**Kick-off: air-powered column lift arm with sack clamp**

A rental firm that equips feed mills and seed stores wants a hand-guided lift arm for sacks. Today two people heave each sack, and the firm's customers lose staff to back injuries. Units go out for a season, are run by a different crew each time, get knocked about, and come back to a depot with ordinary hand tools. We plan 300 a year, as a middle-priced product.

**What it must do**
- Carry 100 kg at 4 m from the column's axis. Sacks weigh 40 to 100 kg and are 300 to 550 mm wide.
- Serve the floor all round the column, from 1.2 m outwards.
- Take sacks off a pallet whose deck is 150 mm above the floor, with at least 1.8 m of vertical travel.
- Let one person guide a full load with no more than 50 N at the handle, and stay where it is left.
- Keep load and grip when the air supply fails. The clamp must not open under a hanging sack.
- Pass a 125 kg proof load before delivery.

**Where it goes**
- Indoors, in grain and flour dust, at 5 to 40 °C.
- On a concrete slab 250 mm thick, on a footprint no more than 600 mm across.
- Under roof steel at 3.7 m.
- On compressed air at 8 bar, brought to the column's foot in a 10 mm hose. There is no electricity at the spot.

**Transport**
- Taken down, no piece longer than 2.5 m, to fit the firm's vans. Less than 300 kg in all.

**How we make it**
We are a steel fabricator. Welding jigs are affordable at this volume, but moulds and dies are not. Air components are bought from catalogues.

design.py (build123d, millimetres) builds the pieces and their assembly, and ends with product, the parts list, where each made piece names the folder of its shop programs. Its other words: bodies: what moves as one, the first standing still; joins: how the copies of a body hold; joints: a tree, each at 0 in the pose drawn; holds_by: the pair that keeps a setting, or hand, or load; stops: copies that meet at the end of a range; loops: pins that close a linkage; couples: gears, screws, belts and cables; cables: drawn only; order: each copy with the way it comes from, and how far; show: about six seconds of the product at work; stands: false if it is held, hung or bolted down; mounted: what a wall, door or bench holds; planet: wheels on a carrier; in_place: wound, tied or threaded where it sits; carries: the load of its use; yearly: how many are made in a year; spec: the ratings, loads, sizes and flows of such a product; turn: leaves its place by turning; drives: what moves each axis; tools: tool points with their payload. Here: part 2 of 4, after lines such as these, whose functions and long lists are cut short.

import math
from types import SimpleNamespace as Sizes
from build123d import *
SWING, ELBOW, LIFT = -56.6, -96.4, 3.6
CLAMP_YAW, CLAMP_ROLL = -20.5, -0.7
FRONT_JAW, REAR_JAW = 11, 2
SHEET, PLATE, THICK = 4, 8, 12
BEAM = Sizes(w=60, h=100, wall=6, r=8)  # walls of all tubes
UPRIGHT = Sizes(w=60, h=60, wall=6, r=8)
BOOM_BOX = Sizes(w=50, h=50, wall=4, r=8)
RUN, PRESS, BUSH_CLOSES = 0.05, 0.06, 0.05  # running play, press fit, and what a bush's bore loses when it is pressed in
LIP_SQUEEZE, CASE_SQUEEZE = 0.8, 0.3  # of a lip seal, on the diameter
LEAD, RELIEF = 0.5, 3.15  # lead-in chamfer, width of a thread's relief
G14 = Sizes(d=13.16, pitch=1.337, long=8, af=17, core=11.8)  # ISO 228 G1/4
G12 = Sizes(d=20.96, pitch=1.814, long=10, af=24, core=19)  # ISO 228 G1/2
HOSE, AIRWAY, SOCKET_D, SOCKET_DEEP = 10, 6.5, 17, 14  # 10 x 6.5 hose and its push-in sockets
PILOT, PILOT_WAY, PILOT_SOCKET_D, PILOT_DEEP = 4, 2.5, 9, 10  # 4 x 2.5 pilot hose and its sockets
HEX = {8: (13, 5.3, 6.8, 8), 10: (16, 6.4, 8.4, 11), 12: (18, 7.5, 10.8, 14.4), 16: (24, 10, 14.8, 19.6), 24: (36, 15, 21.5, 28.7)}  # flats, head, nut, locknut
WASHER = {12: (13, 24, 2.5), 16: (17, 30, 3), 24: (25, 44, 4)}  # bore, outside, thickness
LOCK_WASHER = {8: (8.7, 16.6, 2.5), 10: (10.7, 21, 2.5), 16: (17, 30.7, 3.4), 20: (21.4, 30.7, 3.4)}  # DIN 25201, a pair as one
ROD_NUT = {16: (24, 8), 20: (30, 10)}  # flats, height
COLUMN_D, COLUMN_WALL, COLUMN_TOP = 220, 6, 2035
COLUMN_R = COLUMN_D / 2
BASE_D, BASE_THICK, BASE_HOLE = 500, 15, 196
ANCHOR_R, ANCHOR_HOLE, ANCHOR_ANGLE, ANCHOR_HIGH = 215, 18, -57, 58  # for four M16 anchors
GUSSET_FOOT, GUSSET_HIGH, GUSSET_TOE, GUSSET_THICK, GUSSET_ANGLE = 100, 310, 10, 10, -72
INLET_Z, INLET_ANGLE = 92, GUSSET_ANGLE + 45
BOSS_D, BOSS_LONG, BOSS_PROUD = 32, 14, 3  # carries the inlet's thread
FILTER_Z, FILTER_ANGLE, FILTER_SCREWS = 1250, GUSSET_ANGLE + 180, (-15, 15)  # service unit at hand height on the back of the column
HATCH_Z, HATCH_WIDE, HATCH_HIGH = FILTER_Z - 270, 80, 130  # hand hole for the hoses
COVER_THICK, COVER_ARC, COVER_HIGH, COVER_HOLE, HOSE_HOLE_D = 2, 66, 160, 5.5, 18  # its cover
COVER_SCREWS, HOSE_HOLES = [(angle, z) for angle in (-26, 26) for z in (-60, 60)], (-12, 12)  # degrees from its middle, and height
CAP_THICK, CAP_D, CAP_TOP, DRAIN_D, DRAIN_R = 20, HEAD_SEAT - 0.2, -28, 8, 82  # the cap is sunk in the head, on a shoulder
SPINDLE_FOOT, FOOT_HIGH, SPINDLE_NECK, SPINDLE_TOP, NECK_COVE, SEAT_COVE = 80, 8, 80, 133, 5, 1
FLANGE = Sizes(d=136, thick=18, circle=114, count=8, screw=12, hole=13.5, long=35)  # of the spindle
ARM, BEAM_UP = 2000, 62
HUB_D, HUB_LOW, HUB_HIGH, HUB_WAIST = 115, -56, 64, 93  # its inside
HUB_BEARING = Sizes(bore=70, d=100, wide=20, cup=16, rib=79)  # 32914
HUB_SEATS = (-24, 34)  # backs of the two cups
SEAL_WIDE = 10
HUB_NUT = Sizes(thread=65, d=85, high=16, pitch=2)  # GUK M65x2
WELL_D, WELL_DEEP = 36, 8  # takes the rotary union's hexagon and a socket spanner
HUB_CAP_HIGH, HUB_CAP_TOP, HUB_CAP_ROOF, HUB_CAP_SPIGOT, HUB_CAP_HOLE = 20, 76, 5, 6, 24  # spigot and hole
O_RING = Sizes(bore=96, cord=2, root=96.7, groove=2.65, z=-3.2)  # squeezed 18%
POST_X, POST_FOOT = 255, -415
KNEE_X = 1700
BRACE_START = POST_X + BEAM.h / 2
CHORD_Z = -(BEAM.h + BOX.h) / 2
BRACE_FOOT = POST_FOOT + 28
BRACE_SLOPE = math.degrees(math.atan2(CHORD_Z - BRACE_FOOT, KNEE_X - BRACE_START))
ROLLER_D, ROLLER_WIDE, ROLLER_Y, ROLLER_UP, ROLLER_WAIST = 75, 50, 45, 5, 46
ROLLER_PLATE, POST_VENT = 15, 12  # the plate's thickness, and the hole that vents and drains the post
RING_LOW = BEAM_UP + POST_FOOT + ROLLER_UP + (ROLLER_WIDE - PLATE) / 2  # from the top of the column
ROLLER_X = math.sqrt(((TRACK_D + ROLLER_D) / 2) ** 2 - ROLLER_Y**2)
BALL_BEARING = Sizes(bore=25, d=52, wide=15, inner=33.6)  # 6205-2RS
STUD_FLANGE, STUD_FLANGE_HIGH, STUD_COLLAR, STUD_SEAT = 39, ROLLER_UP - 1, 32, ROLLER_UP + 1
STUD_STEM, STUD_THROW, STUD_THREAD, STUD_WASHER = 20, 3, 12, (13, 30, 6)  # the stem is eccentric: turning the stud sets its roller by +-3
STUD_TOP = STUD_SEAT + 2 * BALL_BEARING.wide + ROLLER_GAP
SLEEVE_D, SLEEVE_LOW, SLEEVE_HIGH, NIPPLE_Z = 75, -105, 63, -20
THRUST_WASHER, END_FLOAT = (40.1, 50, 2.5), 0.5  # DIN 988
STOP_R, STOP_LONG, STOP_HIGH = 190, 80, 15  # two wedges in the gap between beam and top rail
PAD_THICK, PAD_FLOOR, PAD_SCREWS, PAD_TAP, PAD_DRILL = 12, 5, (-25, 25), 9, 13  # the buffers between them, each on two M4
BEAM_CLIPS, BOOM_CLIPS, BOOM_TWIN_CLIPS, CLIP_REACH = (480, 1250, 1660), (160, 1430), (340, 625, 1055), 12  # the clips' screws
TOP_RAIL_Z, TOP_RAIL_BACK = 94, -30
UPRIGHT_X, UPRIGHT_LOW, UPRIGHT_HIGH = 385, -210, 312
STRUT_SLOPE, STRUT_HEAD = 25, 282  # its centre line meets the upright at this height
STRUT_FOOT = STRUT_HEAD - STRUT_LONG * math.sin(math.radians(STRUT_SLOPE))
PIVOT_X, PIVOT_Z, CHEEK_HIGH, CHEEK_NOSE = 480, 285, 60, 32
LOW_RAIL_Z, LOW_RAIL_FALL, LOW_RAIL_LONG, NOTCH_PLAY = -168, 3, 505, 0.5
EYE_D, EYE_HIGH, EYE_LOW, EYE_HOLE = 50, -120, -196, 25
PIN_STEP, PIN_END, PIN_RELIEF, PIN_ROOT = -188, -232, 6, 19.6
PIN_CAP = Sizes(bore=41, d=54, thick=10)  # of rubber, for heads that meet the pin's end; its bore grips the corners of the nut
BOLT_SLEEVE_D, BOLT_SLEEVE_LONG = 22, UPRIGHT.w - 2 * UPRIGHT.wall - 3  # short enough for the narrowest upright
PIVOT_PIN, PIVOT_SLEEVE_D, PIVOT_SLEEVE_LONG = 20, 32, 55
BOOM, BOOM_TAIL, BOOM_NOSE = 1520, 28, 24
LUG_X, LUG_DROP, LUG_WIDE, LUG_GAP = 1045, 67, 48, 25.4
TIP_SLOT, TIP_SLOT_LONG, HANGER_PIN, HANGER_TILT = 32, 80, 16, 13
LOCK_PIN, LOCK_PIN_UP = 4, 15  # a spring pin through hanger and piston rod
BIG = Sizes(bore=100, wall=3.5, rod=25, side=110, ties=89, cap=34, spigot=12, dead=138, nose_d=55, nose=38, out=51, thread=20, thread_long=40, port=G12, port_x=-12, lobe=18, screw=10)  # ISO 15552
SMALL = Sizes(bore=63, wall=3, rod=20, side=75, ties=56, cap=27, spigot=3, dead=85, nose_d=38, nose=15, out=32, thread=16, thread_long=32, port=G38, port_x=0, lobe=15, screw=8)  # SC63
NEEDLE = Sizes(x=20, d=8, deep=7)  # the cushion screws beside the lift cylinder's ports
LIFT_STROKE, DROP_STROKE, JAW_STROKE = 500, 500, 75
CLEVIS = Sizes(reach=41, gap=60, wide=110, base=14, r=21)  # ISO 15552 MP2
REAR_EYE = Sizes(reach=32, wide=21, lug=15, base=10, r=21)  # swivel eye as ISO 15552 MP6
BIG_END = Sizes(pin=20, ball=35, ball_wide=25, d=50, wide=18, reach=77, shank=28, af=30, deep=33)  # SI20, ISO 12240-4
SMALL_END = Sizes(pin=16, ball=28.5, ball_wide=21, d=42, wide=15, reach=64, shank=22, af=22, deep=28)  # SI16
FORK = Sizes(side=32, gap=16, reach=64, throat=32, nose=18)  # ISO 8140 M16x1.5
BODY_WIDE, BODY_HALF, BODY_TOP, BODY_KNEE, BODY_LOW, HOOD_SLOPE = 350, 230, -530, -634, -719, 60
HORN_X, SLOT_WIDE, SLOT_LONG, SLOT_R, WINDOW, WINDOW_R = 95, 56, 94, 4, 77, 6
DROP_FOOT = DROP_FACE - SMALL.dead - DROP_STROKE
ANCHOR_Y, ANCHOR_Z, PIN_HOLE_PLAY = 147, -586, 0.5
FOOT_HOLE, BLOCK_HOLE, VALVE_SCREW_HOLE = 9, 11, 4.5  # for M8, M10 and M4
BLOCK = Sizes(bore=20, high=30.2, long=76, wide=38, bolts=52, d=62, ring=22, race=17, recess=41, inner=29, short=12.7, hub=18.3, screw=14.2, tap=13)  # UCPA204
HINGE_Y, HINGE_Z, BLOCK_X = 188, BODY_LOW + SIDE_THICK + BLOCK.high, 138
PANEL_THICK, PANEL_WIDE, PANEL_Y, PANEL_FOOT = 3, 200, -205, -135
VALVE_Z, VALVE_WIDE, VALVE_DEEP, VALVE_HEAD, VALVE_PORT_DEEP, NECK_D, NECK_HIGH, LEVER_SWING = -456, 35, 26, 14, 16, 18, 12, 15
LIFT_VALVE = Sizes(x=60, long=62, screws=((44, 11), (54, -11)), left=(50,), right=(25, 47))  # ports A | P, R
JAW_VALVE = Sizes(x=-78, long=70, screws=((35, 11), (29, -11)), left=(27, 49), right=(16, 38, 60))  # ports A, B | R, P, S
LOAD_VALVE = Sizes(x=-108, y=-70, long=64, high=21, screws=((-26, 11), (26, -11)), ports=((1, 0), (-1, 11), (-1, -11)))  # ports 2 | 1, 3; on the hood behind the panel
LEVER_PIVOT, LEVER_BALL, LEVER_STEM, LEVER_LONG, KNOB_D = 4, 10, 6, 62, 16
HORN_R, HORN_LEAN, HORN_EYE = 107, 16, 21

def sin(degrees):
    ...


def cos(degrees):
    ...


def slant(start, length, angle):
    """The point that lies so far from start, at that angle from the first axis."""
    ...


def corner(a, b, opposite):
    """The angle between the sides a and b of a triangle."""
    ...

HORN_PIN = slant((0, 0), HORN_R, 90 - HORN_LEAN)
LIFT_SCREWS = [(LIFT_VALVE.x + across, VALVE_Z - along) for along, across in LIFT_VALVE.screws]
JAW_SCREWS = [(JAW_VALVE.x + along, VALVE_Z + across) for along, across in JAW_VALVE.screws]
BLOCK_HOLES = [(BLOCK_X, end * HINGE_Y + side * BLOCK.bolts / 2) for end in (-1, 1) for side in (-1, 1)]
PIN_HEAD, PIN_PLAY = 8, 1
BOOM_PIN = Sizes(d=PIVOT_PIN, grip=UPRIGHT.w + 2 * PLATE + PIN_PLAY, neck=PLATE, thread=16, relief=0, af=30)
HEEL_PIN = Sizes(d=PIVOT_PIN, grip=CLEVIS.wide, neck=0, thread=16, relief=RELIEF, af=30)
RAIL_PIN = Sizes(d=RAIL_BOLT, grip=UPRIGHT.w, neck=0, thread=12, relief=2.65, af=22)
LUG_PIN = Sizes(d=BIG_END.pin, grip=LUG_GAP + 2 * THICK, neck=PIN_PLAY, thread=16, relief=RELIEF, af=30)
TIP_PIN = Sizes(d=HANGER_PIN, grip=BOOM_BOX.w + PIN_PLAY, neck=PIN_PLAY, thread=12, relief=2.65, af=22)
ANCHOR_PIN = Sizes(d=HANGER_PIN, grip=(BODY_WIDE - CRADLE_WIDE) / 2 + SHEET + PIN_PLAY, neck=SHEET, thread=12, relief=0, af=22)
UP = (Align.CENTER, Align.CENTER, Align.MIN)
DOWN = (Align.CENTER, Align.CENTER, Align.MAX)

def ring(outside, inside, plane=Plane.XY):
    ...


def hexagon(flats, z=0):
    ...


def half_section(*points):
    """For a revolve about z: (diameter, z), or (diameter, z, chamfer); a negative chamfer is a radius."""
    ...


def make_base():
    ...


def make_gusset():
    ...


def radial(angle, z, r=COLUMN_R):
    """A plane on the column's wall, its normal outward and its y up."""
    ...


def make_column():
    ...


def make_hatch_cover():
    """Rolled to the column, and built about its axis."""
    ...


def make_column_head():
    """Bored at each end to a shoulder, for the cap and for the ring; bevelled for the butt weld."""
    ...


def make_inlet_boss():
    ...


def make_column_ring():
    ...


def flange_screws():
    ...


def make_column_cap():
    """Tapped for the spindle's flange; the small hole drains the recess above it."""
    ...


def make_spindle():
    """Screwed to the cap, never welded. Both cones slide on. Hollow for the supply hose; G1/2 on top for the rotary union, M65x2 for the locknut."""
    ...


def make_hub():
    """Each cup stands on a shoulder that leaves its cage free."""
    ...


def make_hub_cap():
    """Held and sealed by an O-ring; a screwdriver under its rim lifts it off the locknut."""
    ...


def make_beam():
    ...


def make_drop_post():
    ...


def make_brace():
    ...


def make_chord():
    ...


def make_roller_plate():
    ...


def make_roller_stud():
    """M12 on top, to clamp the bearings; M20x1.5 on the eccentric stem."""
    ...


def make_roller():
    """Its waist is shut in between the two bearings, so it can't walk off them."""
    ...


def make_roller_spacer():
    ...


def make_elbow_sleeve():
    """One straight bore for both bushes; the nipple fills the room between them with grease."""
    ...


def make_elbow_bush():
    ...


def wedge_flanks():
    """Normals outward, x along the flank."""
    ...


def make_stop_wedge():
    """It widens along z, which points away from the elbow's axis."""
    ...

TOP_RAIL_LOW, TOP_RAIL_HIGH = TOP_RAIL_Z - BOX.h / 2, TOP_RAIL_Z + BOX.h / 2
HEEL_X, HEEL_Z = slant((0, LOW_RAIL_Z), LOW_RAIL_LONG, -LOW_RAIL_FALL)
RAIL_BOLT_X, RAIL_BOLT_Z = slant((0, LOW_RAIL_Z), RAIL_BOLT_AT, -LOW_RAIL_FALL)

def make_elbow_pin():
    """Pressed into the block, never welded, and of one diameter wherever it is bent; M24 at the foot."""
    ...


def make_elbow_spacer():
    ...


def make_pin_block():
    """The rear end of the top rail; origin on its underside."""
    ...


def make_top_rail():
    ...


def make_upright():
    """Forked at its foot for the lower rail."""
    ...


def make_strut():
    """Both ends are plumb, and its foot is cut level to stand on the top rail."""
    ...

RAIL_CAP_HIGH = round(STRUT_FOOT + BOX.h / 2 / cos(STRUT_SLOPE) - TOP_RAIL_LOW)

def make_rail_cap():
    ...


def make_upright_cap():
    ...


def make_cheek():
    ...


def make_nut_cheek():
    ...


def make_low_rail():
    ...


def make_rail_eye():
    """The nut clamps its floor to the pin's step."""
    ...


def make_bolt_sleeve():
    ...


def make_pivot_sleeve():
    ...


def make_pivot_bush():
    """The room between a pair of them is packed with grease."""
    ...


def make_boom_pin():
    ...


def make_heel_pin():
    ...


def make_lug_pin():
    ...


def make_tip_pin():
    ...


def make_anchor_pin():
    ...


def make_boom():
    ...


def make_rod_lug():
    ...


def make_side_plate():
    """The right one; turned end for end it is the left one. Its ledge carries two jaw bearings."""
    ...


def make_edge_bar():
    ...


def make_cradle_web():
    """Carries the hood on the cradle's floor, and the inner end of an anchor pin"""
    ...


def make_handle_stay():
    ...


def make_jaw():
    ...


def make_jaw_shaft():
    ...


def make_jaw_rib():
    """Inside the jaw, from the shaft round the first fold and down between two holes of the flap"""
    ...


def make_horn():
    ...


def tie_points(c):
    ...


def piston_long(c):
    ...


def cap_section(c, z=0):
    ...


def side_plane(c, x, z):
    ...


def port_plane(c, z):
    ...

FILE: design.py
def make_rear_cap(c, mount):
    """mount: "clevis", "eye", or "foot" with four M8."""
    with BuildPart() as cap:
        extrude(cap_section(c), c.cap)
        Cylinder(c.bore / 2, c.cap + c.spigot, align=UP)
        with Locations((0, 0, c.cap + c.spigot)):
            Hole(c.rod / 2 + 4, c.cap + c.spigot - 7)
        with Locations(port_plane(c, c.cap / 2)):
            Hole(c.port.d / 2, c.port.long + 2)
            Hole(AIRWAY / 2 + 1, c.side / 2)
        if mount == "foot":
            with tie_points(c):
                Hole(8 / 2, 18)
        if mount == "clevis":
            with Locations(side_plane(c, NEEDLE.x, c.cap / 2)):
                Hole(NEEDLE.d / 2, NEEDLE.deep)
            extrude(cap_section(c), -CLEVIS.base)
            with BuildSketch(Plane.XZ):
                with Locations((0, -CLEVIS.reach)):
                    Circle(CLEVIS.r)
                    Rectangle(2 * CLEVIS.r, CLEVIS.reach, align=(Align.CENTER, Align.MIN))
                    Circle(PIVOT_PIN / 2, mode=Mode.SUBTRACT)
            extrude(amount=CLEVIS.wide / 2, both=True)
            with Locations((0, 0, -CLEVIS.base)):
                Box(c.side, CLEVIS.gap, c.side, align=DOWN, mode=Mode.SUBTRACT)
        if mount == "eye":
            extrude(cap_section(c), -REAR_EYE.base)
            with BuildSketch(Plane.YZ):
                with Locations((0, -REAR_EYE.reach)):
                    Circle(REAR_EYE.r)
                    Rectangle(2 * REAR_EYE.r, REAR_EYE.reach, align=(Align.CENTER, Align.MIN))
            extrude(amount=REAR_EYE.lug / 2, both=True)
            with Locations(Pos(0, 0, -REAR_EYE.reach) * Rot(0, 90, 0)):
                Sphere(SMALL_END.ball / 2 + 0.02, mode=Mode.SUBTRACT)
    return cap.part


def make_front_cap(c, ribbed=False):
    """Origin on its outer face."""
    with BuildPart() as cap:
        extrude(cap_section(c), -c.cap)
        Cylinder(c.bore / 2, c.cap + c.spigot, align=DOWN)
        if ribbed:
            with BuildSketch():
                RectangleRounded(c.side - 8, c.side - 8, 4)
                for angle in (0, 45, 90, 135):
                    Rectangle(1.5 * c.side, 4, rotation=angle, mode=Mode.SUBTRACT)
                with tie_points(c):
                    Circle(c.lobe / 2 + 2, mode=Mode.SUBTRACT)
            extrude(amount=-5, mode=Mode.SUBTRACT)
            with tie_points(c):
                CounterBoreHole(c.screw / 2 + 0.25, 7.25, 10, c.cap)
            with Locations(side_plane(c, NEEDLE.x, -c.cap / 2)):
                Hole(NEEDLE.d / 2, NEEDLE.deep)
        revolve(half_section((0, -6), (c.nose_d, -6), (c.nose_d, c.nose, 3), (0, c.nose)))
        revolve(half_section((0, -c.cap - c.spigot), (c.rod + 8, -c.cap - c.spigot), (c.rod + 8, -8), (c.rod + 4, -8), (c.rod + 4, c.nose - 6),
                             (c.rod + 8, c.nose - 6), (c.rod + 8, c.nose), (0, c.nose)), mode=Mode.SUBTRACT)
        with Locations(port_plane(c, -c.cap / 2)):
            Hole(c.port.d / 2, c.port.long + 2)
            Hole(AIRWAY / 2 + 1, c.side / 2)
    return cap.part


def make_cap_screw():
    with BuildPart() as screw:
        Cylinder(7, 10, align=UP)
        Cylinder(BIG.screw / 2, BIG.cap + 10, align=DOWN)
        extrude(hexagon(9, 10), -7, mode=Mode.SUBTRACT)
    return screw.part


def make_cushion_screw():
    with BuildPart() as screw:
        revolve(half_section((0, 1 - NEEDLE.deep), (NEEDLE.d, 1 - NEEDLE.deep), (NEEDLE.d, 0, LEAD), (0, 0)))
        Box(NEEDLE.d, 1.2, 3, mode=Mode.SUBTRACT)
    return screw.part


def make_rod_bush(c):
    with BuildPart() as bush:
        extrude(ring(c.rod + 4, c.rod + RUN, Plane.XY.offset(-8)), c.nose + 2)
    return bush.part


def make_wiper(c):
    with BuildPart() as wiper:
        revolve(half_section((c.rod, c.nose - 6), (c.rod + 8, c.nose - 6), (c.rod + 8, c.nose), (c.rod + 2, c.nose + 2), (c.rod, c.nose + 2)))
    return wiper.part


def rod_long(c, stroke):
    """From the piston's back to the shoulder under the thread."""
    return c.dead + stroke + c.out - c.cap - c.spigot


def make_rod(c, stroke, pinned=False):
    end = rod_long(c, stroke)
    with BuildPart() as rod:
        revolve(half_section((0, 0), (c.thread, 0), (c.thread, piston_long(c)), (c.rod, piston_long(c)), (c.rod, end, 1), (c.thread, end),
                             (c.thread, end + c.thread_long, 1), (0, end + c.thread_long)))
        if pinned:
            with Locations(Plane.XZ):
                with Locations((0, end + ROD_NUT[c.thread][1] + LOCK_PIN_UP)):
                    Hole(LOCK_PIN / 2)
    return rod.part


def make_piston(c):
    with BuildPart() as piston:
        extrude(ring(c.bore - 0.1, c.thread), piston_long(c))
        for z in (3, piston_long(c) - 9):
            extrude(ring(c.bore, c.bore - 10, Plane.XY.offset(z)), 6, mode=Mode.SUBTRACT)
    return piston.part


def make_piston_seal(c):
    with BuildPart() as seal:
        revolve(half_section((c.bore - 10, 0), (c.bore - 2, 0), (c.bore, 2), (c.bore, 4), (c.bore - 2, 6), (c.bore - 10, 6)))
    return seal.part


def make_rod_end(e, thread, pinned=False):
    """Origin in the ball, the pin along y, the shank toward -z."""
    with BuildPart() as end:
        Cylinder(e.d / 2, e.wide, rotation=(90, 0, 0))
        revolve(half_section((0, -e.reach), (e.shank, -e.reach), (e.shank, -e.d / 2 - 10), (e.wide - 1, -e.d / 2 + 4), (0, -e.d / 2 + 4)))
        extrude(hexagon(e.af + 0.2, -e.reach), 10)
        Sphere(e.ball / 2 + 0.02, mode=Mode.SUBTRACT)
        with Locations((0, 0, -e.reach)):
            Hole(thread / 2, e.deep)
        if pinned:
            with Locations(Plane.XZ):
                with Locations((0, LOCK_PIN_UP - e.reach)):
                    Hole(LOCK_PIN / 2)
    return end.part


def make_rod_end_ball(e):
    with BuildPart() as ball:
        Sphere(e.ball / 2)
        Box(e.d, e.d, e.ball_wide, mode=Mode.INTERSECT)
        Hole(e.pin / 2)
    return ball.part


def make_ball_race(e):
    with BuildPart() as race:
        Cylinder(e.d / 2, e.wide)
        chamfer(race.edges().filter_by(GeomType.CIRCLE), LEAD)
        Sphere(e.ball / 2 + 0.02, mode=Mode.SUBTRACT)
    return race.part


def make_fork():
    """Origin in the pin, which lies along x; the shank toward -z."""
    with BuildPart() as fork:
        with Locations((0, 0, FORK.nose)):
            Box(FORK.side, FORK.side, FORK.nose + FORK.throat + 8, align=DOWN)
        chamfer(fork.edges().filter_by(Axis.X).group_by(Axis.Z)[-1], 8)
        extrude(ring(26, 0, Plane.XY.offset(-FORK.reach)), FORK.reach - FORK.throat)
        Box(FORK.gap, 2 * FORK.side, 2 * FORK.throat, mode=Mode.SUBTRACT)
        Hole(SMALL.thread / 2)
        with Locations(Plane.YZ):
            Hole(HANGER_PIN / 2)
    return fork.part


def make_fork_pin():
    groove = -FORK.side - 0.3
    with BuildPart() as pin:
        revolve(half_section((0, 4), (22, 4, 1), (22, 0), (HANGER_PIN - RUN, 0), (HANGER_PIN - RUN, groove), (12, groove), (12, groove - 1.35),
                             (HANGER_PIN - RUN, groove - 1.35), (HANGER_PIN - RUN, groove - 5, 1), (0, groove - 5)))
    return pin.part


def make_e_clip():
    with BuildPart() as clip:
        extrude(ring(23, 12), 1.3)
        Box(12, 10.2, 4, align=(Align.MIN, Align.CENTER, Align.CENTER), mode=Mode.SUBTRACT)
    return clip.part


# ================================================================ bought: bearings and seals
def make_cone(b):
    """A tapered roller bearing's inner ring with its rollers; its back face is z = 0."""
    with BuildPart() as cone:
        revolve(half_section((b.bore, 0, SEAT_COVE + 0.2), (b.rib, 0), (b.rib, 2), (b.d - 5.05, b.wide - b.cup), (b.d - 11.05, b.wide - 0.2), (b.bore, b.wide - 0.2)))
    return cone.part


def make_cup(b):
    with BuildPart() as cup:
        revolve(half_section((b.d - 5, b.wide - b.cup), (b.d, b.wide - b.cup), (b.d, b.wide, 1), (b.d - 11, b.wide), (b.d - 11, b.wide - 0.2)))
    return cup.part


def make_lip_seal(shaft, bore):
    lip, case = shaft - LIP_SQUEEZE, bore + CASE_SQUEEZE
    with BuildPart() as seal:
        revolve(half_section((shaft + 2, 0), (case, 0), (case, SEAL_WIDE), (bore - 4, SEAL_WIDE), (bore - 4, 2), (shaft + 5, 2), (shaft + 3, 6), (lip, 6), (lip, 5)))
    return seal.part


def make_o_ring():
    with BuildPart() as seal:
        Torus((O_RING.bore + O_RING.cord) / 2, O_RING.cord / 2)
    return seal.part


def make_pin_cap():
    """Pushed over the elbow pin's nut; origin on the nut's seat."""
    deep = EYE_LOW - WASHER[24][2] - PIN_END + 1
    with BuildPart() as cap:
        revolve(half_section((PIN_CAP.bore, 2), (PIN_CAP.d, 2, 1), (PIN_CAP.d, deep + PIN_CAP.thick, -8), (0, deep + PIN_CAP.thick), (0, deep), (PIN_CAP.bore, deep)))
    return cap.part


def make_stop_pad():
    with BuildPart() as pad:
        Box(STOP_LONG, STOP_HIGH, PAD_THICK, align=UP)
        with Locations(*[(x, 0, PAD_THICK) for x in PAD_SCREWS]):
            CounterBoreHole(VALVE_SCREW_HOLE / 2, 8.5 / 2, PAD_THICK - PAD_FLOOR)
    return pad.part


def make_grease_nipple():
    with BuildPart() as nipple:
        revolve(half_section((2, -5.5), (6, -5.5, LEAD), (6, 3), (4, 5), (6.5, 7), (6.5, 8.5), (4, 10), (2, 10)))
        extrude(hexagon(7), 3)
    return nipple.part


def make_ring(outside, inside, high):
    with BuildPart() as part:
        extrude(ring(outside, inside), high)
    return part.part


def make_hub_nut():
    with BuildPart() as nut:
        revolve(half_section((HUB_NUT.thread, 0), (HUB_BEARING.rib, 0), (HUB_NUT.d, 2), (HUB_NUT.d, HUB_NUT.high - 4), (HUB_BEARING.rib, HUB_NUT.high),
                             (HUB_NUT.thread, HUB_NUT.high)))
        with PolarLocations(HUB_NUT.d / 2, 4):
            Box(6, 6, HUB_NUT.high, align=UP, mode=Mode.SUBTRACT)
    return nut.part


def make_bearing_block():
    """Axis z, its foot toward -y."""
    with BuildPart() as block:
        Cylinder(BLOCK.d / 2 - 1, BLOCK.ring)
        with Locations((0, -BLOCK.high)):
            Box(BLOCK.long, 10, BLOCK.wide, align=(Align.CENTER, Align.MIN, Align.CENTER))
            Box(BLOCK.long - 8, 22, BLOCK.ring, align=(Align.CENTER, Align.MIN, Align.CENTER))
        Hole(BLOCK.inner / 2 + 0.02)
        for side in (-1, 1):
            extrude(ring(BLOCK.recess, 0, Plane.XY.offset(side * BLOCK.race / 2)), side * BLOCK.ring, mode=Mode.SUBTRACT)
        with Locations(Plane.XZ.offset(BLOCK.high)):
            with GridLocations(BLOCK.bolts, 0, 2, 1):
                Hole(10 / 2, BLOCK.tap)
        with Locations((0, BLOCK.d / 2)):
            Cylinder(3, 10, rotation=(90, 0, 0))  # grease nipple
    return block.part


def set_screw_planes(r):
    return [Plane((*slant((0, 0), r, angle), BLOCK.screw), x_dir=(0, 0, 1), z_dir=(cos(angle), sin(angle), 0)) for angle in (30, 150)]


def make_bearing_insert():
    with BuildPart() as insert:
        extrude(ring(BLOCK.inner, BLOCK.bore, Plane.XY.offset(-BLOCK.short)), BLOCK.short + BLOCK.hub)
        with Locations(*set_screw_planes(BLOCK.inner / 2)):
            Hole(6 / 2, 8)
    return insert.part


def make_set_screw():
    with BuildPart() as screw:
        revolve(half_section((0, 0), (6, 0), (6, -6, 0.6), (0, -6)))
        extrude(hexagon(3), -2.3, mode=Mode.SUBTRACT)
    return screw.part


# ================================================================ bought: valves and fittings
def valve_ports(valve):
    """Planes on the ports, normals outward: those of the left side, then those of the right."""
    return [Plane((x, side * VALVE_WIDE / 2, -VALVE_PORT_DEEP), x_dir=(1, 0, 0), z_dir=(0, side, 0)) for side, row in ((1, valve.left), (-1, valve.right)) for x in row]


def make_valve(valve):
    """Origin on the panel's back, the lever along z, the spool along x. The neck is M18x1."""
    mouth = 2 * (NECK_HIGH - LEVER_PIVOT) * math.tan(math.radians(LEVER_SWING)) + LEVER_STEM / cos(LEVER_SWING)
    with BuildPart() as body:
        with Locations((-VALVE_HEAD, 0, 0)):
            Box(VALVE_HEAD + valve.long, VALVE_WIDE, VALVE_DEEP, align=(Align.MIN, Align.CENTER, Align.MAX))
        chamfer(body.edges().filter_by(Axis.X), 1)
        Cylinder(NECK_D / 2, NECK_HIGH, align=UP)
        revolve(half_section((0, LEVER_PIVOT), (LEVER_STEM / cos(LEVER_SWING), LEVER_PIVOT), (mouth, NECK_HIGH), (0, NECK_HIGH)), mode=Mode.SUBTRACT)
        with Locations((0, 0, LEVER_PIVOT)):
            Sphere(LEVER_BALL / 2 + 0.03, mode=Mode.SUBTRACT)
        with Locations(*valve.screws):
            Hole(4 / 2, 9)
        with Locations(*valve_ports(valve)):
            Hole(G14.d / 2, G14.long + 1)
            Hole(AIRWAY / 2, VALVE_WIDE / 2)
        with Locations((10, 0, -VALVE_PORT_DEEP)):
            Cylinder(5, valve.long - 14, rotation=(0, 90, 0), align=UP, mode=Mode.SUBTRACT)  # the spool's bore
    return body.part


def make_valve_lever():
    with BuildPart() as lever:
        Sphere(LEVER_BALL / 2)
        revolve(half_section((0, 0), (LEVER_STEM, 0), (LEVER_STEM, 12), (KNOB_D, 13), (KNOB_D - 6, 30), (KNOB_D, LEVER_LONG - 12), (KNOB_D, LEVER_LONG, 3), (0, LEVER_LONG)))
    return lever.part


ELBOW_UP, ELBOW_OUT, STRAIGHT_OUT, UNION_HALF, Y_HALF, Y_APART = 17, 24, 22, 21, 22, 9
TEE_TOP, BURST_HIGH, LOCK_BODY, LOCK_HIGH, LOCK_PILOT, PILOT_OUT = 34, 14, 20, 32, 22, 12


def load_ports():
    return [Plane((x, side * VALVE_WIDE / 2, LOAD_VALVE.high / 2), x_dir=(1, 0, 0), z_dir=(0, side, 0)) for side, x in LOAD_VALVE.ports]


def make_load_valve():
    """Origin on the hood, the spool along x: the pilot's socket at +x, the screw that sets its spring at -x."""
    v = LOAD_VALVE
    with BuildPart() as body:
        Box(v.long, VALVE_WIDE, v.high, align=UP)
        chamfer(body.edges().filter_by(Axis.X), 1)
        with Locations(Plane((-v.long / 2, 0, v.high / 2), z_dir=(-1, 0, 0))):
            Cylinder(9, 16, align=UP)
            Cylinder(4, 26, align=UP)
        with Locations(Plane((v.long / 2 + PILOT_OUT, 0, v.high / 2), z_dir=(1, 0, 0))):
            Cylinder(PILOT_SOCKET_D / 2, PILOT_OUT, align=DOWN)
            CounterBoreHole(PILOT_WAY / 2, PILOT / 2, PILOT_DEEP, PILOT_OUT + 4)
        with Locations(*v.screws):
            Hole(VALVE_SCREW_HOLE / 2)
        with Locations(*load_ports()):
            Hole(G14.d / 2, G14.long + 1)
            Hole(AIRWAY / 2, VALVE_WIDE / 2)
        with Locations((0, 0, v.high / 2)):
            Cylinder(5, v.long - 20, rotation=(0, 90, 0), mode=Mode.SUBTRACT)  # the spool's bore
    return body.part


def make_lock_valve():
    """Free from its thread to its socket; the pilot's socket at +x and the release button at +y let the air back."""
    with BuildPart() as valve:
        revolve(half_section((0, -G14.long), (G14.d, -G14.long), (G14.d, 0), (SOCKET_D - 1, 0), (SOCKET_D - 1, LOCK_HIGH, 1), (0, LOCK_HIGH)))
        extrude(hexagon(G14.af), LOCK_BODY)
        with Locations(Plane((0, 0, LOCK_BODY / 2), z_dir=(0, 1, 0))):
            Cylinder(3.5, 14, align=UP)
        with Locations(Plane((LOCK_PILOT, 0, LOCK_BODY / 2), z_dir=(1, 0, 0))):
            Cylinder(PILOT_SOCKET_D / 2, LOCK_PILOT, align=DOWN)
            CounterBoreHole(PILOT_WAY / 2, PILOT / 2, PILOT_DEEP, PILOT_DEEP + 4)
        with Locations((0, 0, LOCK_HIGH)):
            CounterBoreHole(AIRWAY / 2, HOSE / 2, SOCKET_DEEP)
    return valve.part


def make_burst_valve(g):
    """Screws into a cylinder's port, and takes a G1/4 fitting; its poppet is not drawn"""
    with BuildPart() as valve:
        Cylinder(g.d / 2, g.long, align=DOWN)
        extrude(hexagon(g.af), BURST_HIGH)
        with Locations((0, 0, BURST_HIGH)):
            CounterBoreHole(AIRWAY / 2, G14.d / 2, G14.long + 1)
    return valve.part


def make_elbow(g, top=None):
    """top: "pilot" for a pilot hose's socket, or "button" for a bleed button."""
    with BuildPart() as elbow:
        Cylinder(g.d / 2, g.long, align=DOWN)
        extrude(hexagon(g.af), 6)
        revolve(half_section((0, 0), (SOCKET_D - 1, 0), (SOCKET_D - 1, ELBOW_UP + 9, 3), (0, ELBOW_UP + 9)))
        with Locations(Plane.YZ):
            with Locations((0, ELBOW_UP)):
                Cylinder(SOCKET_D / 2 - 1, ELBOW_OUT, align=UP)
                Cylinder(AIRWAY / 2, ELBOW_OUT, align=UP, mode=Mode.SUBTRACT)
                with Locations((0, 0, ELBOW_OUT)):
                    Hole(HOSE / 2, SOCKET_DEEP)
        extrude(ring(AIRWAY + 0.5, 0, Plane.XY.offset(-g.long)), g.long + ELBOW_UP + 4, mode=Mode.SUBTRACT)
        if top:
            extrude(ring(PILOT_SOCKET_D, 0, Plane.XY.offset(TEE_TOP)), ELBOW_UP + 9 - TEE_TOP)
        if top == "pilot":
            with Locations((0, 0, TEE_TOP)):
                CounterBoreHole(PILOT_WAY / 2, PILOT / 2, PILOT_DEEP, TEE_TOP - ELBOW_UP)
    return elbow.part


def make_straight(g):
    with BuildPart() as fitting:
        revolve(half_section((0, -g.long), (g.d, -g.long), (g.d, 0), (SOCKET_D - 1, 0), (SOCKET_D - 1, STRAIGHT_OUT, 1), (0, STRAIGHT_OUT)))
        extrude(hexagon(g.af), 10)
        with Locations((0, 0, STRAIGHT_OUT)):
            CounterBoreHole(AIRWAY / 2, HOSE / 2, SOCKET_DEEP)
    return fitting.part


def make_silencer(g):
    with BuildPart() as silencer:
        revolve(half_section((0, -g.long), (g.d, -g.long), (g.d, 0), (g.af - 3, 0), (g.af - 3, 6), (g.af - 9, 9), (0, 9)))
        extrude(hexagon(g.af), 4)
        Hole(AIRWAY / 2)
    return silencer.part


def make_breather(g):
    """A sintered plug that sits flush in its port."""
    with BuildPart() as plug:
        Cylinder(g.d / 2, g.long, align=DOWN)
        extrude(hexagon(8), -5, mode=Mode.SUBTRACT)
        Hole(2)
    return plug.part


def make_union():
    with BuildPart() as union:
        revolve(half_section((HOSE, -UNION_HALF), (SOCKET_D, -UNION_HALF, 1), (SOCKET_D, -7), (SOCKET_D - 4, -5), (SOCKET_D - 4, 5), (SOCKET_D, 7),
                             (SOCKET_D, UNION_HALF, 1), (HOSE, UNION_HALF),
                             (HOSE, UNION_HALF - SOCKET_DEEP), (AIRWAY, UNION_HALF - SOCKET_DEEP), (AIRWAY, SOCKET_DEEP - UNION_HALF), (HOSE, SOCKET_DEEP - UNION_HALF)))
    return union.part


def make_y_fitting():
    """The stem toward -z, the branches side by side along x."""
    with BuildPart() as fitting:
        Cylinder(SOCKET_D / 2 - 0.5, Y_HALF, align=DOWN)
        with BuildSketch(Plane.XY.offset(-4)):
            SlotCenterToCenter(2 * Y_APART, SOCKET_D)
        extrude(amount=Y_HALF + 4)
        with Locations((-Y_APART, 0, Y_HALF), (Y_APART, 0, Y_HALF), Plane.XY.offset(-Y_HALF).reverse()):
            CounterBoreHole(AIRWAY / 2, HOSE / 2, SOCKET_DEEP, Y_HALF + 1)
        Box(2 * Y_APART, AIRWAY + 1, 4, mode=Mode.SUBTRACT)
    return fitting.part


THROUGH_HEX, THROUGH_TAIL, SWIVEL_HIGH = 12, 30, 26


def make_through_body(outer_socket):
    """G1/2, with a push-in socket on the inner end; on the outer end another, or the seat of a rotor."""
    with BuildPart() as body:
        extrude(hexagon(G12.af), THROUGH_HEX)
        revolve(half_section((0, -THROUGH_TAIL), (SOCKET_D, -THROUGH_TAIL, 1), (SOCKET_D, -G12.long), (G12.d, -G12.long), (G12.d, 0), (0, 0)))
        if outer_socket:
            revolve(half_section((HOSE, THROUGH_HEX + SWIVEL_HIGH - SOCKET_DEEP), (0, THROUGH_HEX + SWIVEL_HIGH - SOCKET_DEEP), (0, 0), (SOCKET_D, 0),
                                 (SOCKET_D, THROUGH_HEX + SWIVEL_HIGH, 1), (HOSE, THROUGH_HEX + SWIVEL_HIGH)))
        else:
            revolve(half_section((0, 2), (16, 2), (16, 6), (12, 6), (12, THROUGH_HEX), (0, THROUGH_HEX)), mode=Mode.SUBTRACT)
        with Locations(Plane.XY.offset(-THROUGH_TAIL).reverse()):
            CounterBoreHole(AIRWAY / 2, HOSE / 2, SOCKET_DEEP)
    return body.part


def make_rotor():
    with BuildPart() as socket:
        revolve(half_section((0, 2 + RUN), (16 - RUN, 2 + RUN), (16 - RUN, 6 - RUN), (12 - RUN, 6 - RUN), (12 - RUN, THROUGH_HEX), (SOCKET_D, THROUGH_HEX),
                             (SOCKET_D, THROUGH_HEX + SWIVEL_HIGH, 1), (0, THROUGH_HEX + SWIVEL_HIGH)))
        with Locations((0, 0, THROUGH_HEX + SWIVEL_HIGH)):
            CounterBoreHole(AIRWAY / 2, HOSE / 2, SOCKET_DEEP)
    return socket.part


FILTER_OUT, FILTER_SIDE, FILTER_DOWN, COCK_LONG = 32, 40, 75, 36
COCK_VENT, COCK_HANDLE, PADLOCK_R, PADLOCK_HOLE = 4, 46, 22, 6


def make_filter_regulator():
    """On its wall bracket: the wall is z = 0, y is up, the air goes toward +x."""
    with BuildPart() as unit:
        top, shelf = FILTER_SCREWS[1] + 10, FILTER_SIDE / 2 - FILTER_DOWN
        with Locations((0, top)):
            Box(30, top - shelf, 2, align=(Align.CENTER, Align.MAX, Align.MIN))
        with Locations(*[(0, y) for y in FILTER_SCREWS]):
            Hole(5.5 / 2)
        with Locations((0, shelf)):
            Box(30, 2, FILTER_OUT, align=(Align.CENTER, Align.MAX, Align.MIN))
        with Locations((0, -FILTER_DOWN, FILTER_OUT)):
            Box(FILTER_SIDE, FILTER_SIDE - 2, FILTER_SIDE)
            Cylinder(17, 85, rotation=(90, 0, 0), align=UP)  # bowl
            Cylinder(4, 98, rotation=(90, 0, 0), align=UP)  # drain
            Cylinder(11, 42, rotation=(-90, 0, 0), align=UP)  # knob
            Cylinder(18, 38, align=UP)  # gauge
        for side in (-1, 1):
            with Locations(Plane((side * FILTER_SIDE / 2, -FILTER_DOWN, FILTER_OUT), z_dir=(side, 0, 0))):
                Hole(G14.d / 2, G14.long + 1)
                Hole(AIRWAY / 2, FILTER_SIDE / 2)
    return unit.part


def cock_sector(r, start, end):
    """The lug on the stem, and the slot in which it makes its quarter turn."""
    with BuildSketch(Plane.XZ.offset(-7)) as sector:
        with BuildLine():
            arc = CenterArc((0, 0), r, start, end - start)
            Polyline(arc @ 1, (0, 0), arc @ 0)
        make_face()
    return sector.sketch


def make_cock_body():
    """G1/4 male outlet at z = 0, female inlet at the far end, the vent at +x; the stem along y. Shut, the lever lies over the padlock's lug."""
    with BuildPart() as body:
        extrude(hexagon(21), COCK_LONG)
        Cylinder(G14.d / 2, G14.long, align=DOWN)
        with Locations((0, 0, COCK_LONG)):
            CounterBoreHole(AIRWAY / 2, G14.d / 2, G14.long + 1)
        with BuildSketch(Plane.XZ.offset(-10.5)):
            with Locations((-PADLOCK_R / 2, COCK_LONG / 2)):
                SlotCenterToCenter(PADLOCK_R, 12)
            with Locations((-PADLOCK_R, COCK_LONG / 2)):
                Circle(PADLOCK_HOLE / 2, mode=Mode.SUBTRACT)
        extrude(amount=3)
        with Locations(Plane((0, 10.5, COCK_LONG / 2), z_dir=(0, 1, 0))):
            Hole(5.02, 17)
        extrude(ring(COCK_VENT, 0, Plane((0, 0, COCK_LONG / 2), z_dir=(1, 0, 0))), 13, mode=Mode.SUBTRACT)
        extrude(cock_sector(7.2, -15, 105).moved(Pos(0, -0.05, COCK_LONG / 2)), 2.6, (0, 1, 0), mode=Mode.SUBTRACT)
    return body.part


def make_cock_lever():
    """Origin on the bore's axis. Shut, its branch joins the outlet to the vent."""
    with BuildPart() as lever:
        extrude(ring(10, 0, Plane.XZ.offset(6.5)), -24)
        extrude(cock_sector(7, -15, 15), 2.5, (0, 1, 0))
        Hole(AIRWAY / 2)
        extrude(ring(COCK_VENT, 0, Plane.YZ), -6, mode=Mode.SUBTRACT)
        with BuildSketch(Plane.XZ.offset(-11)):
            with Locations((0, COCK_HANDLE / 2)):
                SlotCenterToCenter(COCK_HANDLE, 12, rotation=90)
            with Locations((0, PADLOCK_R)):
                Circle(PADLOCK_HOLE / 2, mode=Mode.SUBTRACT)
        extrude(amount=-7)
    return lever.part


def make_grommet(hole, bore, wall):
    """Its groove runs from z = 0 down through the wall."""
    with BuildPart() as grommet:
        revolve(half_section((bore, 3), (hole + 6, 3, 1), (hole + 6, 0), (hole, 0), (hole, -wall), (hole + 3, -wall), (hole - 1, -wall - 3), (bore, -wall - 3)))
    return grommet.part


def make_hose_clip(sides):
    with BuildPart() as clip:
        with BuildSketch(Plane.YZ):
            Rectangle(2 * CLIP_REACH, 1, align=(Align.CENTER, Align.MIN))
            with Locations(*[(side * CLIP_REACH, HOSE / 2 + 1.1) for side in sides]):
                Circle(HOSE / 2 + 1.05)
                Circle(HOSE / 2, mode=Mode.SUBTRACT)
        extrude(amount=6, both=True)
        Hole(4.3 / 2)
    return clip.part


TIE_HOSE = SMALL.bore / 2 + SMALL.wall + HOSE / 2 + 0.3


def make_cable_tie():
    """Round the drop cylinder's barrel and a hose on its +y side."""
    half, r = (SMALL.ties + SMALL.lobe) / 2, SMALL.lobe / 2
    with BuildPart() as tie:
        with BuildSketch():
            RectangleRounded(2 * half + 2.4, 2 * half + 2.4, r + 1.2)
            with Locations((0, TIE_HOSE)):
                Circle(HOSE / 2 + 1.4)
                Circle(HOSE / 2 + 0.2, mode=Mode.SUBTRACT)
            RectangleRounded(2 * half, 2 * half, r, mode=Mode.SUBTRACT)
        extrude(amount=4)
    return tie.part


# ================================================================ bought: fasteners
def make_hex_bolt(d, length):
    with BuildPart() as bolt:
        extrude(hexagon(HEX[d][0]), HEX[d][1])
        Cylinder(d / 2, length, align=DOWN)
        chamfer(bolt.edges().sort_by(Axis.Z)[0], 0.6)
    return bolt.part


def make_socket_screw(d, length):
    head, key, deep = {12: (18, 10, 6)}[d]
    with BuildPart() as screw:
        revolve(half_section((0, -length), (d, -length, d / 20), (d, 0), (head, 0), (head, d, d / 10), (0, d)))
        extrude(hexagon(key, d), -deep, mode=Mode.SUBTRACT)
    return screw.part


def make_pan_screw(d, length):
    head, high = {4: (8, 3.1), 5: (9.5, 3.7)}[d]
    with BuildPart() as screw:
        revolve(half_section((0, -length), (d, -length, 0.5), (d, 0), (head, 0), (head, high, high / 2), (0, high)))
    return screw.part


def make_spring_pin():
    with BuildPart() as pin:
        extrude(ring(LOCK_PIN, 0.6 * LOCK_PIN), SMALL_END.shank / 2, both=True)
        Box(LOCK_PIN, 0.5, SMALL_END.shank, align=(Align.MIN, Align.CENTER, Align.CENTER), mode=Mode.SUBTRACT)
    return pin.part


def make_nut(d, flats, high, collar=0):
    with BuildPart() as nut:
        extrude(hexagon(flats), high)
        revolve(half_section((0, 0), (flats, 0), (1.2 * flats, 0.1 * d), (1.2 * flats, high - 0.1 * d), (flats, high), (0, high)), mode=Mode.INTERSECT)
        if collar:
            revolve(half_section((0, high), (0.94 * flats, high), (0.8 * flats, collar), (0, collar)))
        Hole(d / 2)
    return nut.part


def make_locknut(d):
    return make_nut(d, HEX[d][0], HEX[d][2], HEX[d][3])


def make_washer(bore, outside, thickness):
    return make_ring(outside, bore, thickness)


def at(place, x=0, y=0, z=0):
    return [round(v, 3) for v in (place * Pos(x, y, z)).position]


def way(place, x=0, y=0, z=0):
    return [round(v, 6) for v in ((place * Pos(x, y, z)).position - place.position).normalized()]


def facing(origin, z_dir, x_dir):
    z = Vector(z_dir).normalized()
    return Location(Plane(origin, x_dir=Vector(x_dir) - z * z.dot(Vector(x_dir)), z_dir=z))


TO_X, TO_Y, FROM_X, FROM_Y, OVER = Rot(0, 90, 0), Rot(-90, 0, 0), Rot(0, -90, 0), Rot(90, 0, 0), Rot(180, 0, 0)  # turn z to +x, +y, -x, -y, -z
ON_EDGE = Location(Plane.YZ)  # a plate's x and y become y and z

floor = Location()
head = Pos(0, 0, COLUMN_TOP)
arm = head * Rot(0, 0, SWING) * Pos(0, 0, BEAM_UP)
elbow = arm * Pos(ARM, 0, 0)
frame = elbow * Rot(0, 0, ELBOW)
boom = frame * Pos(PIVOT_X, 0, PIVOT_Z) * Rot(0, -LIFT, 0)
tip = boom * Pos(BOOM, 0, 0)
clamp = Pos(tip.position) * Rot(0, 0, CLAMP_YAW) * Rot(0, CLAMP_ROLL, 0)
ends = [clamp, clamp * Rot(0, 0, 180)]
studs = [arm * Pos(ROLLER_X, side * ROLLER_Y, POST_FOOT) * Rot(0, 0, -90 * side) for side in (-1, 1)]
stems = [stud * Pos(STUD_THROW, 0, -ROLLER_PLATE) * OVER for stud in studs]

wedges = [elbow * facing((-STOP_R, 0, (BEAM.h + STOP_HIGH) / 2), (-1, 0, 0), (0, -1, 0)), frame * facing((STOP_R, 0, TOP_RAIL_LOW - STOP_HIGH / 2), (1, 0, 0), (0, 1, 0))]
pads = [wedges[0] * Location(flank) for flank in wedge_flanks()]
anchors = [Rot(0, 0, ANCHOR_ANGLE + 90 * k) * Pos(ANCHOR_R, 0, 0) for k in range(4)]

# The lift cylinder closes the triangle of boom pivot, heel pin and lug pin.
heel, lug = frame * Pos(HEEL_X, 0, HEEL_Z), boom * Pos(LUG_X, 0, -LUG_DROP)
LIFT_SHUT = CLEVIS.reach + BIG.dead + LIFT_STROKE + BIG.out + ROD_NUT[BIG.thread][1] + BIG_END.reach
LIFT_NOW = (lug.position - heel.position).length
LIFT_SIDES = math.hypot(HEEL_X - PIVOT_X, PIVOT_Z - HEEL_Z), math.hypot(LUG_X, LUG_DROP)
LIFT_RANGE = [corner(*LIFT_SIDES, LIFT_SHUT + s) - corner(*LIFT_SIDES, LIFT_NOW) for s in (0, LIFT_STROKE)]
lift_way = lug.position - heel.position
lift_barrel = facing(heel.position, lift_way, (0, 0, -1)) * Pos(0, 0, CLEVIS.reach)
lift_front = lift_barrel * Pos(0, 0, BIG.dead + LIFT_STROKE)
lift_piston = lift_barrel * Pos(0, 0, BIG.cap + BIG.spigot + LIFT_NOW - LIFT_SHUT)
lift_end = lift_barrel * Pos(0, 0, LIFT_NOW - CLEVIS.reach)

# The clamp hangs on the rod of the drop cylinder, which is drawn in.
drop_barrel = clamp * Pos(0, 0, DROP_FOOT) * Rot(0, 0, 90)
drop_front = drop_barrel * Pos(0, 0, SMALL.dead + DROP_STROKE)
hanger = facing(tip.position, way(clamp, z=1), way(frame, x=1))
drop_piston = hanger * Pos(0, 0, DROP_FOOT + SMALL.cap + SMALL.spigot)

# Each jaw's cylinder lies on its own side, anchored at the far end of the body.
jaws = [end * Pos(0, -HINGE_Y, HINGE_Z) * Rot(angle, 0, 0) for end, angle in zip(ends, (FRONT_JAW, REAR_JAW))]
jaw_anchors = [end * Pos(-HORN_X, ANCHOR_Y, ANCHOR_Z) for end in ends]
horn_pins = [jaw * Pos(-HORN_X, *HORN_PIN) for jaw in jaws]
JAW_SHUT = REAR_EYE.reach + SMALL.dead + JAW_STROKE + SMALL.out + ROD_NUT[SMALL.thread][1] + FORK.reach
JAW_NOW = [(pin.position - anchor.position).length for pin, anchor in zip(horn_pins, jaw_anchors)]
JAW_SIDES = math.hypot(ANCHOR_Y + HINGE_Y, ANCHOR_Z - HINGE_Z), HORN_R
JAW_RANGES = [[corner(*JAW_SIDES, JAW_SHUT + s) - corner(*JAW_SIDES, now) for s in (0, JAW_STROKE)] for now in JAW_NOW]
jaw_barrels = [facing(anchor.position, pin.position - anchor.position, way(end, x=-1)) * Pos(0, 0, REAR_EYE.reach) for pin, anchor, end in zip(horn_pins, jaw_anchors, ends)]
jaw_fronts = [barrel * Pos(0, 0, SMALL.dead + JAW_STROKE) for barrel in jaw_barrels]
jaw_pistons = [barrel * Pos(0, 0, SMALL.cap + SMALL.spigot + now - JAW_SHUT) for barrel, now in zip(jaw_barrels, JAW_NOW)]
forks = [barrel * Pos(0, 0, now - REAR_EYE.reach) for barrel, now in zip(jaw_barrels, JAW_NOW)]
blocks = [end * facing((side * BLOCK_X, -HINGE_Y, HINGE_Z), (side, 0, 0), (0, side, 0)) for end in ends for side in (-1, 1)]
set_screws = [block * Location(plane) for block in blocks for plane in set_screw_planes(BLOCK.bore / 2 + 5.99)]
block_bolts = [end * Pos(x, y, BODY_LOW) * OVER for end in ends for x, y in BLOCK_HOLES]
foot_bolts = [drop_barrel * spot * Pos(0, 0, -PLATE) * OVER for spot in tie_points(SMALL).locations]

# Pins, from the face under the head.
big_pins = [(pivot * Pos(0, (pin.grip + play) / 2, 0) * TO_Y, pin) for pivot, pin, play in ((boom, BOOM_PIN, PIN_PLAY), (heel, HEEL_PIN, 0), (lug, LUG_PIN, 0))]
small_pins = [(tip * Pos(0, BOOM_BOX.w / 2 + PIN_PLAY, 0) * TO_Y, TIP_PIN), *[(end * Pos(-BODY_WIDE / 2 - PIN_PLAY, ANCHOR_Y, ANCHOR_Z) * FROM_X, ANCHOR_PIN) for end in ends],
              (frame * Pos(RAIL_BOLT_X, UPRIGHT.w / 2, RAIL_BOLT_Z) * TO_Y, RAIL_PIN)]
bushes = [pivot * turn * Pos(0, 0, PIVOT_SLEEVE_LONG / 2) for pivot in (heel, boom) for turn in (TO_Y, FROM_Y)]
hub_bearings = [arm * Pos(0, 0, HUB_SEATS[0] - HUB_BEARING.wide), arm * Pos(0, 0, HUB_SEATS[1] + HUB_BEARING.wide) * OVER]
nipple = elbow * Location(radial(90, NIPPLE_Z, SLEEVE_D / 2))
roller_bearings = [stud * Pos(0, 0, z) for stud in studs for z in (STUD_SEAT, STUD_TOP - BALL_BEARING.wide)]
clips = [arm * Pos(x, 0, BEAM.h / 2) for x in BEAM_CLIPS] + [boom * Pos(x, 0, BOOM_BOX.h / 2) * Rot(0, 0, 180) for x in BOOM_CLIPS]
twin_clips = [boom * Pos(x, 0, BOOM_BOX.h / 2) for x in BOOM_TWIN_CLIPS]

# Air side
inlet = Location(radial(INLET_ANGLE, INLET_Z)) * Pos(0, 0, BOSS_PROUD)
swivel = head * Pos(0, 0, SPINDLE_TOP - WELL_DEEP)
wall = Location(radial(FILTER_ANGLE, FILTER_Z))
cock = wall * Pos(-FILTER_SIDE / 2, -FILTER_DOWN, FILTER_OUT) * facing((0, 0, 0), (-1, 0, 0), (0, -1, 0))
cock_lever = cock * Pos(0, 0, COCK_LONG / 2)
cover = Pos(0, 0, HATCH_Z) * Rot(0, 0, FILTER_ANGLE)
cover_screws = [cover * Location(radial(angle, z, COLUMN_R + COVER_THICK)) for angle, z in COVER_SCREWS]
wall_grommets = [cover * Location(radial(angle, 0, COLUMN_R + COVER_THICK)) for angle in HOSE_HOLES]
lift_valve = clamp * facing((LIFT_VALVE.x, PANEL_Y + PANEL_THICK, VALVE_Z), (0, -1, 0), (0, 0, -1))
jaw_valve = clamp * facing((JAW_VALVE.x, PANEL_Y + PANEL_THICK, VALVE_Z), (0, -1, 0), (1, 0, 0))
lift_a, lift_p, lift_r = [lift_valve * Location(port) for port in valve_ports(LIFT_VALVE)]
jaw_a, jaw_b, jaw_r, jaw_p, jaw_s = [jaw_valve * Location(port) for port in valve_ports(JAW_VALVE)]
valve_screws = [clamp * Pos(x, PANEL_Y, z) * FROM_Y for x, z in LIFT_SCREWS + JAW_SCREWS]
load_valve = clamp * Pos(LOAD_VALVE.x, LOAD_VALVE.y, BODY_TOP) * Rot(0, 0, -90)
load_out, load_in, load_vent = [load_valve * Location(port) for port in load_ports()]
lift_burst, drop_burst = lift_barrel * Location(port_plane(BIG, BIG.cap / 2)), drop_front * Location(port_plane(SMALL, -SMALL.cap / 2))


def aimed(port, direction):
    """An elbow in that port, turned to point that way."""
    return facing(port.position, way(port, z=1), direction)


small_elbows = [aimed(cock * Pos(0, 0, COCK_LONG), (0, 0, -1)), aimed(wall * Pos(FILTER_SIDE / 2, -FILTER_DOWN, FILTER_OUT) * TO_X, (0, 0, -1)),
                aimed(load_in, way(clamp, z=1))]
pilot_tees = [aimed(lift_a, way(clamp, y=0.3, z=1)), aimed(load_out, way(clamp, z=1))]
lift_check, grip_check, grip_lock = [aimed(port, way(clamp, y=1)) for port in (lift_p, jaw_p, jaw_a)]
lift_elbow = aimed(lift_burst * Pos(0, 0, BURST_HIGH), way(frame, x=-0.4, z=1))
lift_vent = lift_front * Location(port_plane(BIG, -BIG.cap / 2))
drop_elbow = aimed(drop_burst * Pos(0, 0, BURST_HIGH), way(clamp, y=-0.6, z=-1))
drop_vent = drop_barrel * Location(port_plane(SMALL, SMALL.cap / 2))
jaw_ports = [place * Location(port_plane(SMALL, z)) for barrel, front in zip(jaw_barrels, jaw_fronts) for place, z in ((barrel, SMALL.cap / 2), (front, -SMALL.cap / 2))]
jaw_elbows = [aimed(port, way(clamp, *aim)) for port, aim in zip(jaw_ports, ((0.3, -1, 0), (0, -1, 0), (-1, -1, 0), (0, -1, 0)))]
unions = [arm * facing((1980, 125, 100), (0.4, 0.8, 0.4), (0, 0, 1)), boom * facing((50, -8, 52), (1, 0, -0.25), (0, 1, 0)),
          clamp * facing((3, 47, -268), (0.1, 0.15, -1), (1, 0, 0))]
supply_y = clamp * facing((56, -62, -482), (0, -1, -0.3), (1, 0, 0))
lift_y = clamp * facing((-66, -42, -196), (0.1, 0.2, 1), (0.3, -1, 0))
close_y = clamp * facing((17, -168, -386), (1, 0.35, -0.45), (0, 1, 0))
open_y = clamp * facing((-28, -110, -415), (0, 0.45, -1), (1, 0, 0))
ties = [clamp * Pos(0, 0, -218), clamp * Pos(0, 0, -420) * Rot(0, 0, -90)]

if __name__ == "__main__":
    gusset, roller_stud, roller, roller_spacer, pivot_sleeve, pivot_bush = make_gusset(), make_roller_stud(), make_roller(), make_roller_spacer(), make_pivot_sleeve(), make_pivot_bush()
    rod_lug, elbow_bush, side_plate, edge_bar, stay, anchor_pin = make_rod_lug(), make_elbow_bush(), make_side_plate(), make_edge_bar(), make_handle_stay(), make_anchor_pin()
    cradle_web, jaw_plate, jaw_shaft, jaw_rib, horn = make_cradle_web(), make_jaw(), make_jaw_shaft(), make_jaw_rib(), make_horn()
    small_front, small_piston, small_seal, small_bush, small_wiper = make_front_cap(SMALL), make_piston(SMALL), make_piston_seal(SMALL), make_rod_bush(SMALL), make_wiper(SMALL)
    washers, lock_washers = [{d: make_washer(*sizes) for d, sizes in kind.items()} for kind in (WASHER, LOCK_WASHER)]
    locknuts = {d: make_locknut(d) for d in (12, 16, 24)}
    small_elbow, y_fitting, valve_lever = make_elbow(G14), make_y_fitting(), make_valve_lever()
    assembly = Compound(children=[
        Rot(0, 0, ANCHOR_ANGLE) * make_base(),  # Base-1
        floor * make_column(),  # Column-1
        *[Rot(0, 0, GUSSET_ANGLE + 90 * k) * Pos(COLUMN_R, GUSSET_THICK / 2, BASE_THICK) * FROM_Y * gusset for k in range(4)],  # Gusset
        inlet * make_inlet_boss(),  # Inlet boss-1
        head * make_column_head(),  # Column head-1
        head * Pos(0, 0, RING_LOW) * make_column_ring(),  # Column ring-1
        head * Pos(0, 0, CAP_TOP) * make_column_cap(),  # Column cap-1
        head * make_spindle(),  # Spindle-1
        *[head * spot * Pos(0, 0, CAP_TOP + FLANGE.thick) * make_socket_screw(FLANGE.screw, FLANGE.long) for spot in flange_screws().locations],  # Flange screw
        *[place * make_ring(16, 0, ANCHOR_HIGH) for place in anchors],  # Anchor stud
        *[place * Pos(0, 0, BASE_THICK) * lock_washers[16] for place in anchors],  # Lock washer M16
        *[place * Pos(0, 0, BASE_THICK + LOCK_WASHER[16][2]) * make_nut(16, HEX[16][0], HEX[16][2]) for place in anchors],  # Anchor nut
        inlet * make_through_body(outer_socket=True),  # Inlet check valve-1
        wall * make_filter_regulator(),  # Filter regulator-1
        cover * make_hatch_cover(),  # Hatch cover-1
        *[place * make_pan_screw(5, 8) for place in [wall * Pos(0, y, 2) for y in FILTER_SCREWS] + cover_screws],  # Screw M5
        cock * make_cock_body(),  # Shut-off valve-1
        cock_lever * make_cock_lever(),  # Shut-off lever-1
        *[place * make_grommet(HOSE_HOLE_D, HOSE + 1, COVER_THICK + 0.7) for place in wall_grommets],  # Column grommet
        *[place * make_cone(HUB_BEARING) for place in hub_bearings],  # Hub bearing cone
        *[place * make_cup(HUB_BEARING) for place in hub_bearings],  # Hub bearing cup
        arm * Pos(0, 0, HUB_LOW) * make_lip_seal(SPINDLE_NECK, HUB_BEARING.d),  # Hub seal-1
        arm * Pos(0, 0, HUB_SEATS[1] + HUB_BEARING.wide) * make_hub_nut(),  # Hub locknut-1
        swivel * make_through_body(outer_socket=False),  # Rotary union body-1
        swivel * make_rotor(),  # Rotary union rotor-1
        arm * make_hub(),  # Hub-1
        arm * Pos(0, 0, HUB_HIGH) * make_hub_cap(),  # Hub cap-1
        arm * Pos(0, 0, HUB_HIGH + O_RING.z) * make_o_ring(),  # Cap O-ring-1
        arm * Pos(0, 0, HUB_HIGH + HUB_CAP_HIGH) * make_grommet(HUB_CAP_HOLE, SOCKET_D - 1, HUB_CAP_ROOF),  # Cap grommet-1
        arm * make_beam(),  # Beam-1
        arm * Pos(POST_X, 0, -BEAM.h / 2) * TO_X * make_drop_post(),  # Drop post-1
        arm * Pos(BRACE_START, 0, BRACE_FOOT) * Rot(0, -BRACE_SLOPE, 0) * make_brace(),  # Brace-1
        arm * Pos(KNEE_X, 0, CHORD_Z) * make_chord(),  # Chord-1
        arm * Pos(0, 0, POST_FOOT - ROLLER_PLATE) * make_roller_plate(),  # Roller plate-1
        *[stud * roller_stud for stud in studs],  # Roller stud
        *[stud * Pos(0, 0, ROLLER_UP) * roller for stud in studs],  # Roller
        *[stud * Pos(0, 0, STUD_SEAT + BALL_BEARING.wide) * roller_spacer for stud in studs],  # Roller spacer
        *[place * make_ring(BALL_BEARING.inner, BALL_BEARING.bore, BALL_BEARING.wide) for place in roller_bearings],  # Roller bearing inner
        *[place * make_ring(BALL_BEARING.d, BALL_BEARING.inner + 0.05, BALL_BEARING.wide) for place in roller_bearings],  # Roller bearing outer
        *[stud * Pos(0, 0, STUD_TOP) * make_washer(*STUD_WASHER) for stud in studs],  # Roller washer
        *[stud * Pos(0, 0, STUD_TOP + STUD_WASHER[2]) * locknuts[STUD_THREAD] for stud in studs],  # Locknut M12
        *[stem * lock_washers[STUD_STEM] for stem in stems],  # Lock washer M20
        *[stem * Pos(0, 0, LOCK_WASHER[STUD_STEM][2]) * make_nut(STUD_STEM, *ROD_NUT[STUD_STEM]) for stem in stems],  # Thin nut M20
        elbow * make_elbow_sleeve(),  # Elbow sleeve-1
        *[place * make_stop_wedge() for place in wedges],  # Stop wedge
        *[place * make_stop_pad() for place in pads],  # Stop pad
        *[pad * Pos(x, 0, PAD_FLOOR) * make_pan_screw(4, 12) for pad in pads for x in PAD_SCREWS],  # Pad screw
        *[elbow * place * elbow_bush for place in (Pos(0, 0, SLEEVE_LOW) * OVER, Pos(0, 0, SLEEVE_HIGH))],  # Elbow bush
        nipple * make_grease_nipple(),  # Grease nipple-1
        frame * Pos(0, 0, TOP_RAIL_LOW) * OVER * make_washer(*THRUST_WASHER),  # Thrust washer-1
        frame * make_elbow_pin(),  # Elbow pin-1
        frame * Pos(0, 0, TOP_RAIL_LOW) * make_pin_block(),  # Pin block-1
        frame * Pos(0, 0, TOP_RAIL_Z) * make_top_rail(),  # Top rail-1
        frame * Pos(UPRIGHT_X, 0, 0) * make_upright(),  # Upright-1
        frame * Pos(TOP_RAIL_BACK, 0, STRUT_FOOT) * Rot(0, -STRUT_SLOPE, 0) * make_strut(),  # Strut-1
        frame * Pos(TOP_RAIL_BACK - SHEET, 0, TOP_RAIL_LOW + RAIL_CAP_HIGH / 2) * ON_EDGE * make_rail_cap(),  # Rail cap-1
        frame * Pos(UPRIGHT_X, 0, UPRIGHT_HIGH) * make_upright_cap(),  # Upright cap-1
        frame * Pos(PIVOT_X, UPRIGHT.w / 2 + PLATE, PIVOT_Z) * FROM_Y * make_cheek(),  # Cheek-1
        frame * Pos(PIVOT_X, -UPRIGHT.w / 2, PIVOT_Z) * FROM_Y * make_nut_cheek(),  # Nut cheek-1
        frame * Pos(0, 0, EYE_HIGH) * make_elbow_spacer(),  # Elbow spacer-1
        frame * Pos(0, 0, EYE_LOW) * make_rail_eye(),  # Rail eye-1
        frame * Pos(0, 0, LOW_RAIL_Z) * Rot(0, LOW_RAIL_FALL, 0) * make_low_rail(),  # Low rail-1
        frame * Pos(RAIL_BOLT_X, -BOLT_SLEEVE_LONG / 2, RAIL_BOLT_Z) * TO_Y * make_bolt_sleeve(),  # Bolt sleeve-1
        frame * Pos(0, 0, EYE_LOW) * OVER * washers[24],  # Washer M24-1
        frame * Pos(0, 0, EYE_LOW - WASHER[24][2]) * OVER * locknuts[24],  # Elbow nut-1
        frame * Pos(0, 0, EYE_LOW - WASHER[24][2]) * OVER * make_pin_cap(),  # Pin cap-1
        *[pivot * Pos(0, -PIVOT_SLEEVE_LONG / 2, 0) * TO_Y * pivot_sleeve for pivot in (heel, boom)],  # Pivot sleeve
        *[place * pivot_bush for place in bushes],  # Pivot bush
        boom * make_boom(),  # Boom-1
        *[lug * Pos(0, y, 0) * FROM_Y * rod_lug for y in (LUG_GAP / 2 + THICK, -LUG_GAP / 2)],  # Rod lug
        big_pins[0][0] * make_boom_pin(),  # Boom pin-1
        big_pins[1][0] * make_heel_pin(),  # Heel pin-1
        big_pins[2][0] * make_lug_pin(),  # Lug pin-1
        *[place * Pos(0, 0, -pin.grip) * OVER * washers[16] for place, pin in big_pins],  # Washer M16
        *[place * Pos(0, 0, -pin.grip - WASHER[16][2]) * OVER * locknuts[16] for place, pin in big_pins],  # Locknut M16
        small_pins[0][0] * make_tip_pin(),  # Tip pin-1
        *[place * anchor_pin for place, pin in small_pins[1:3]],  # Anchor pin
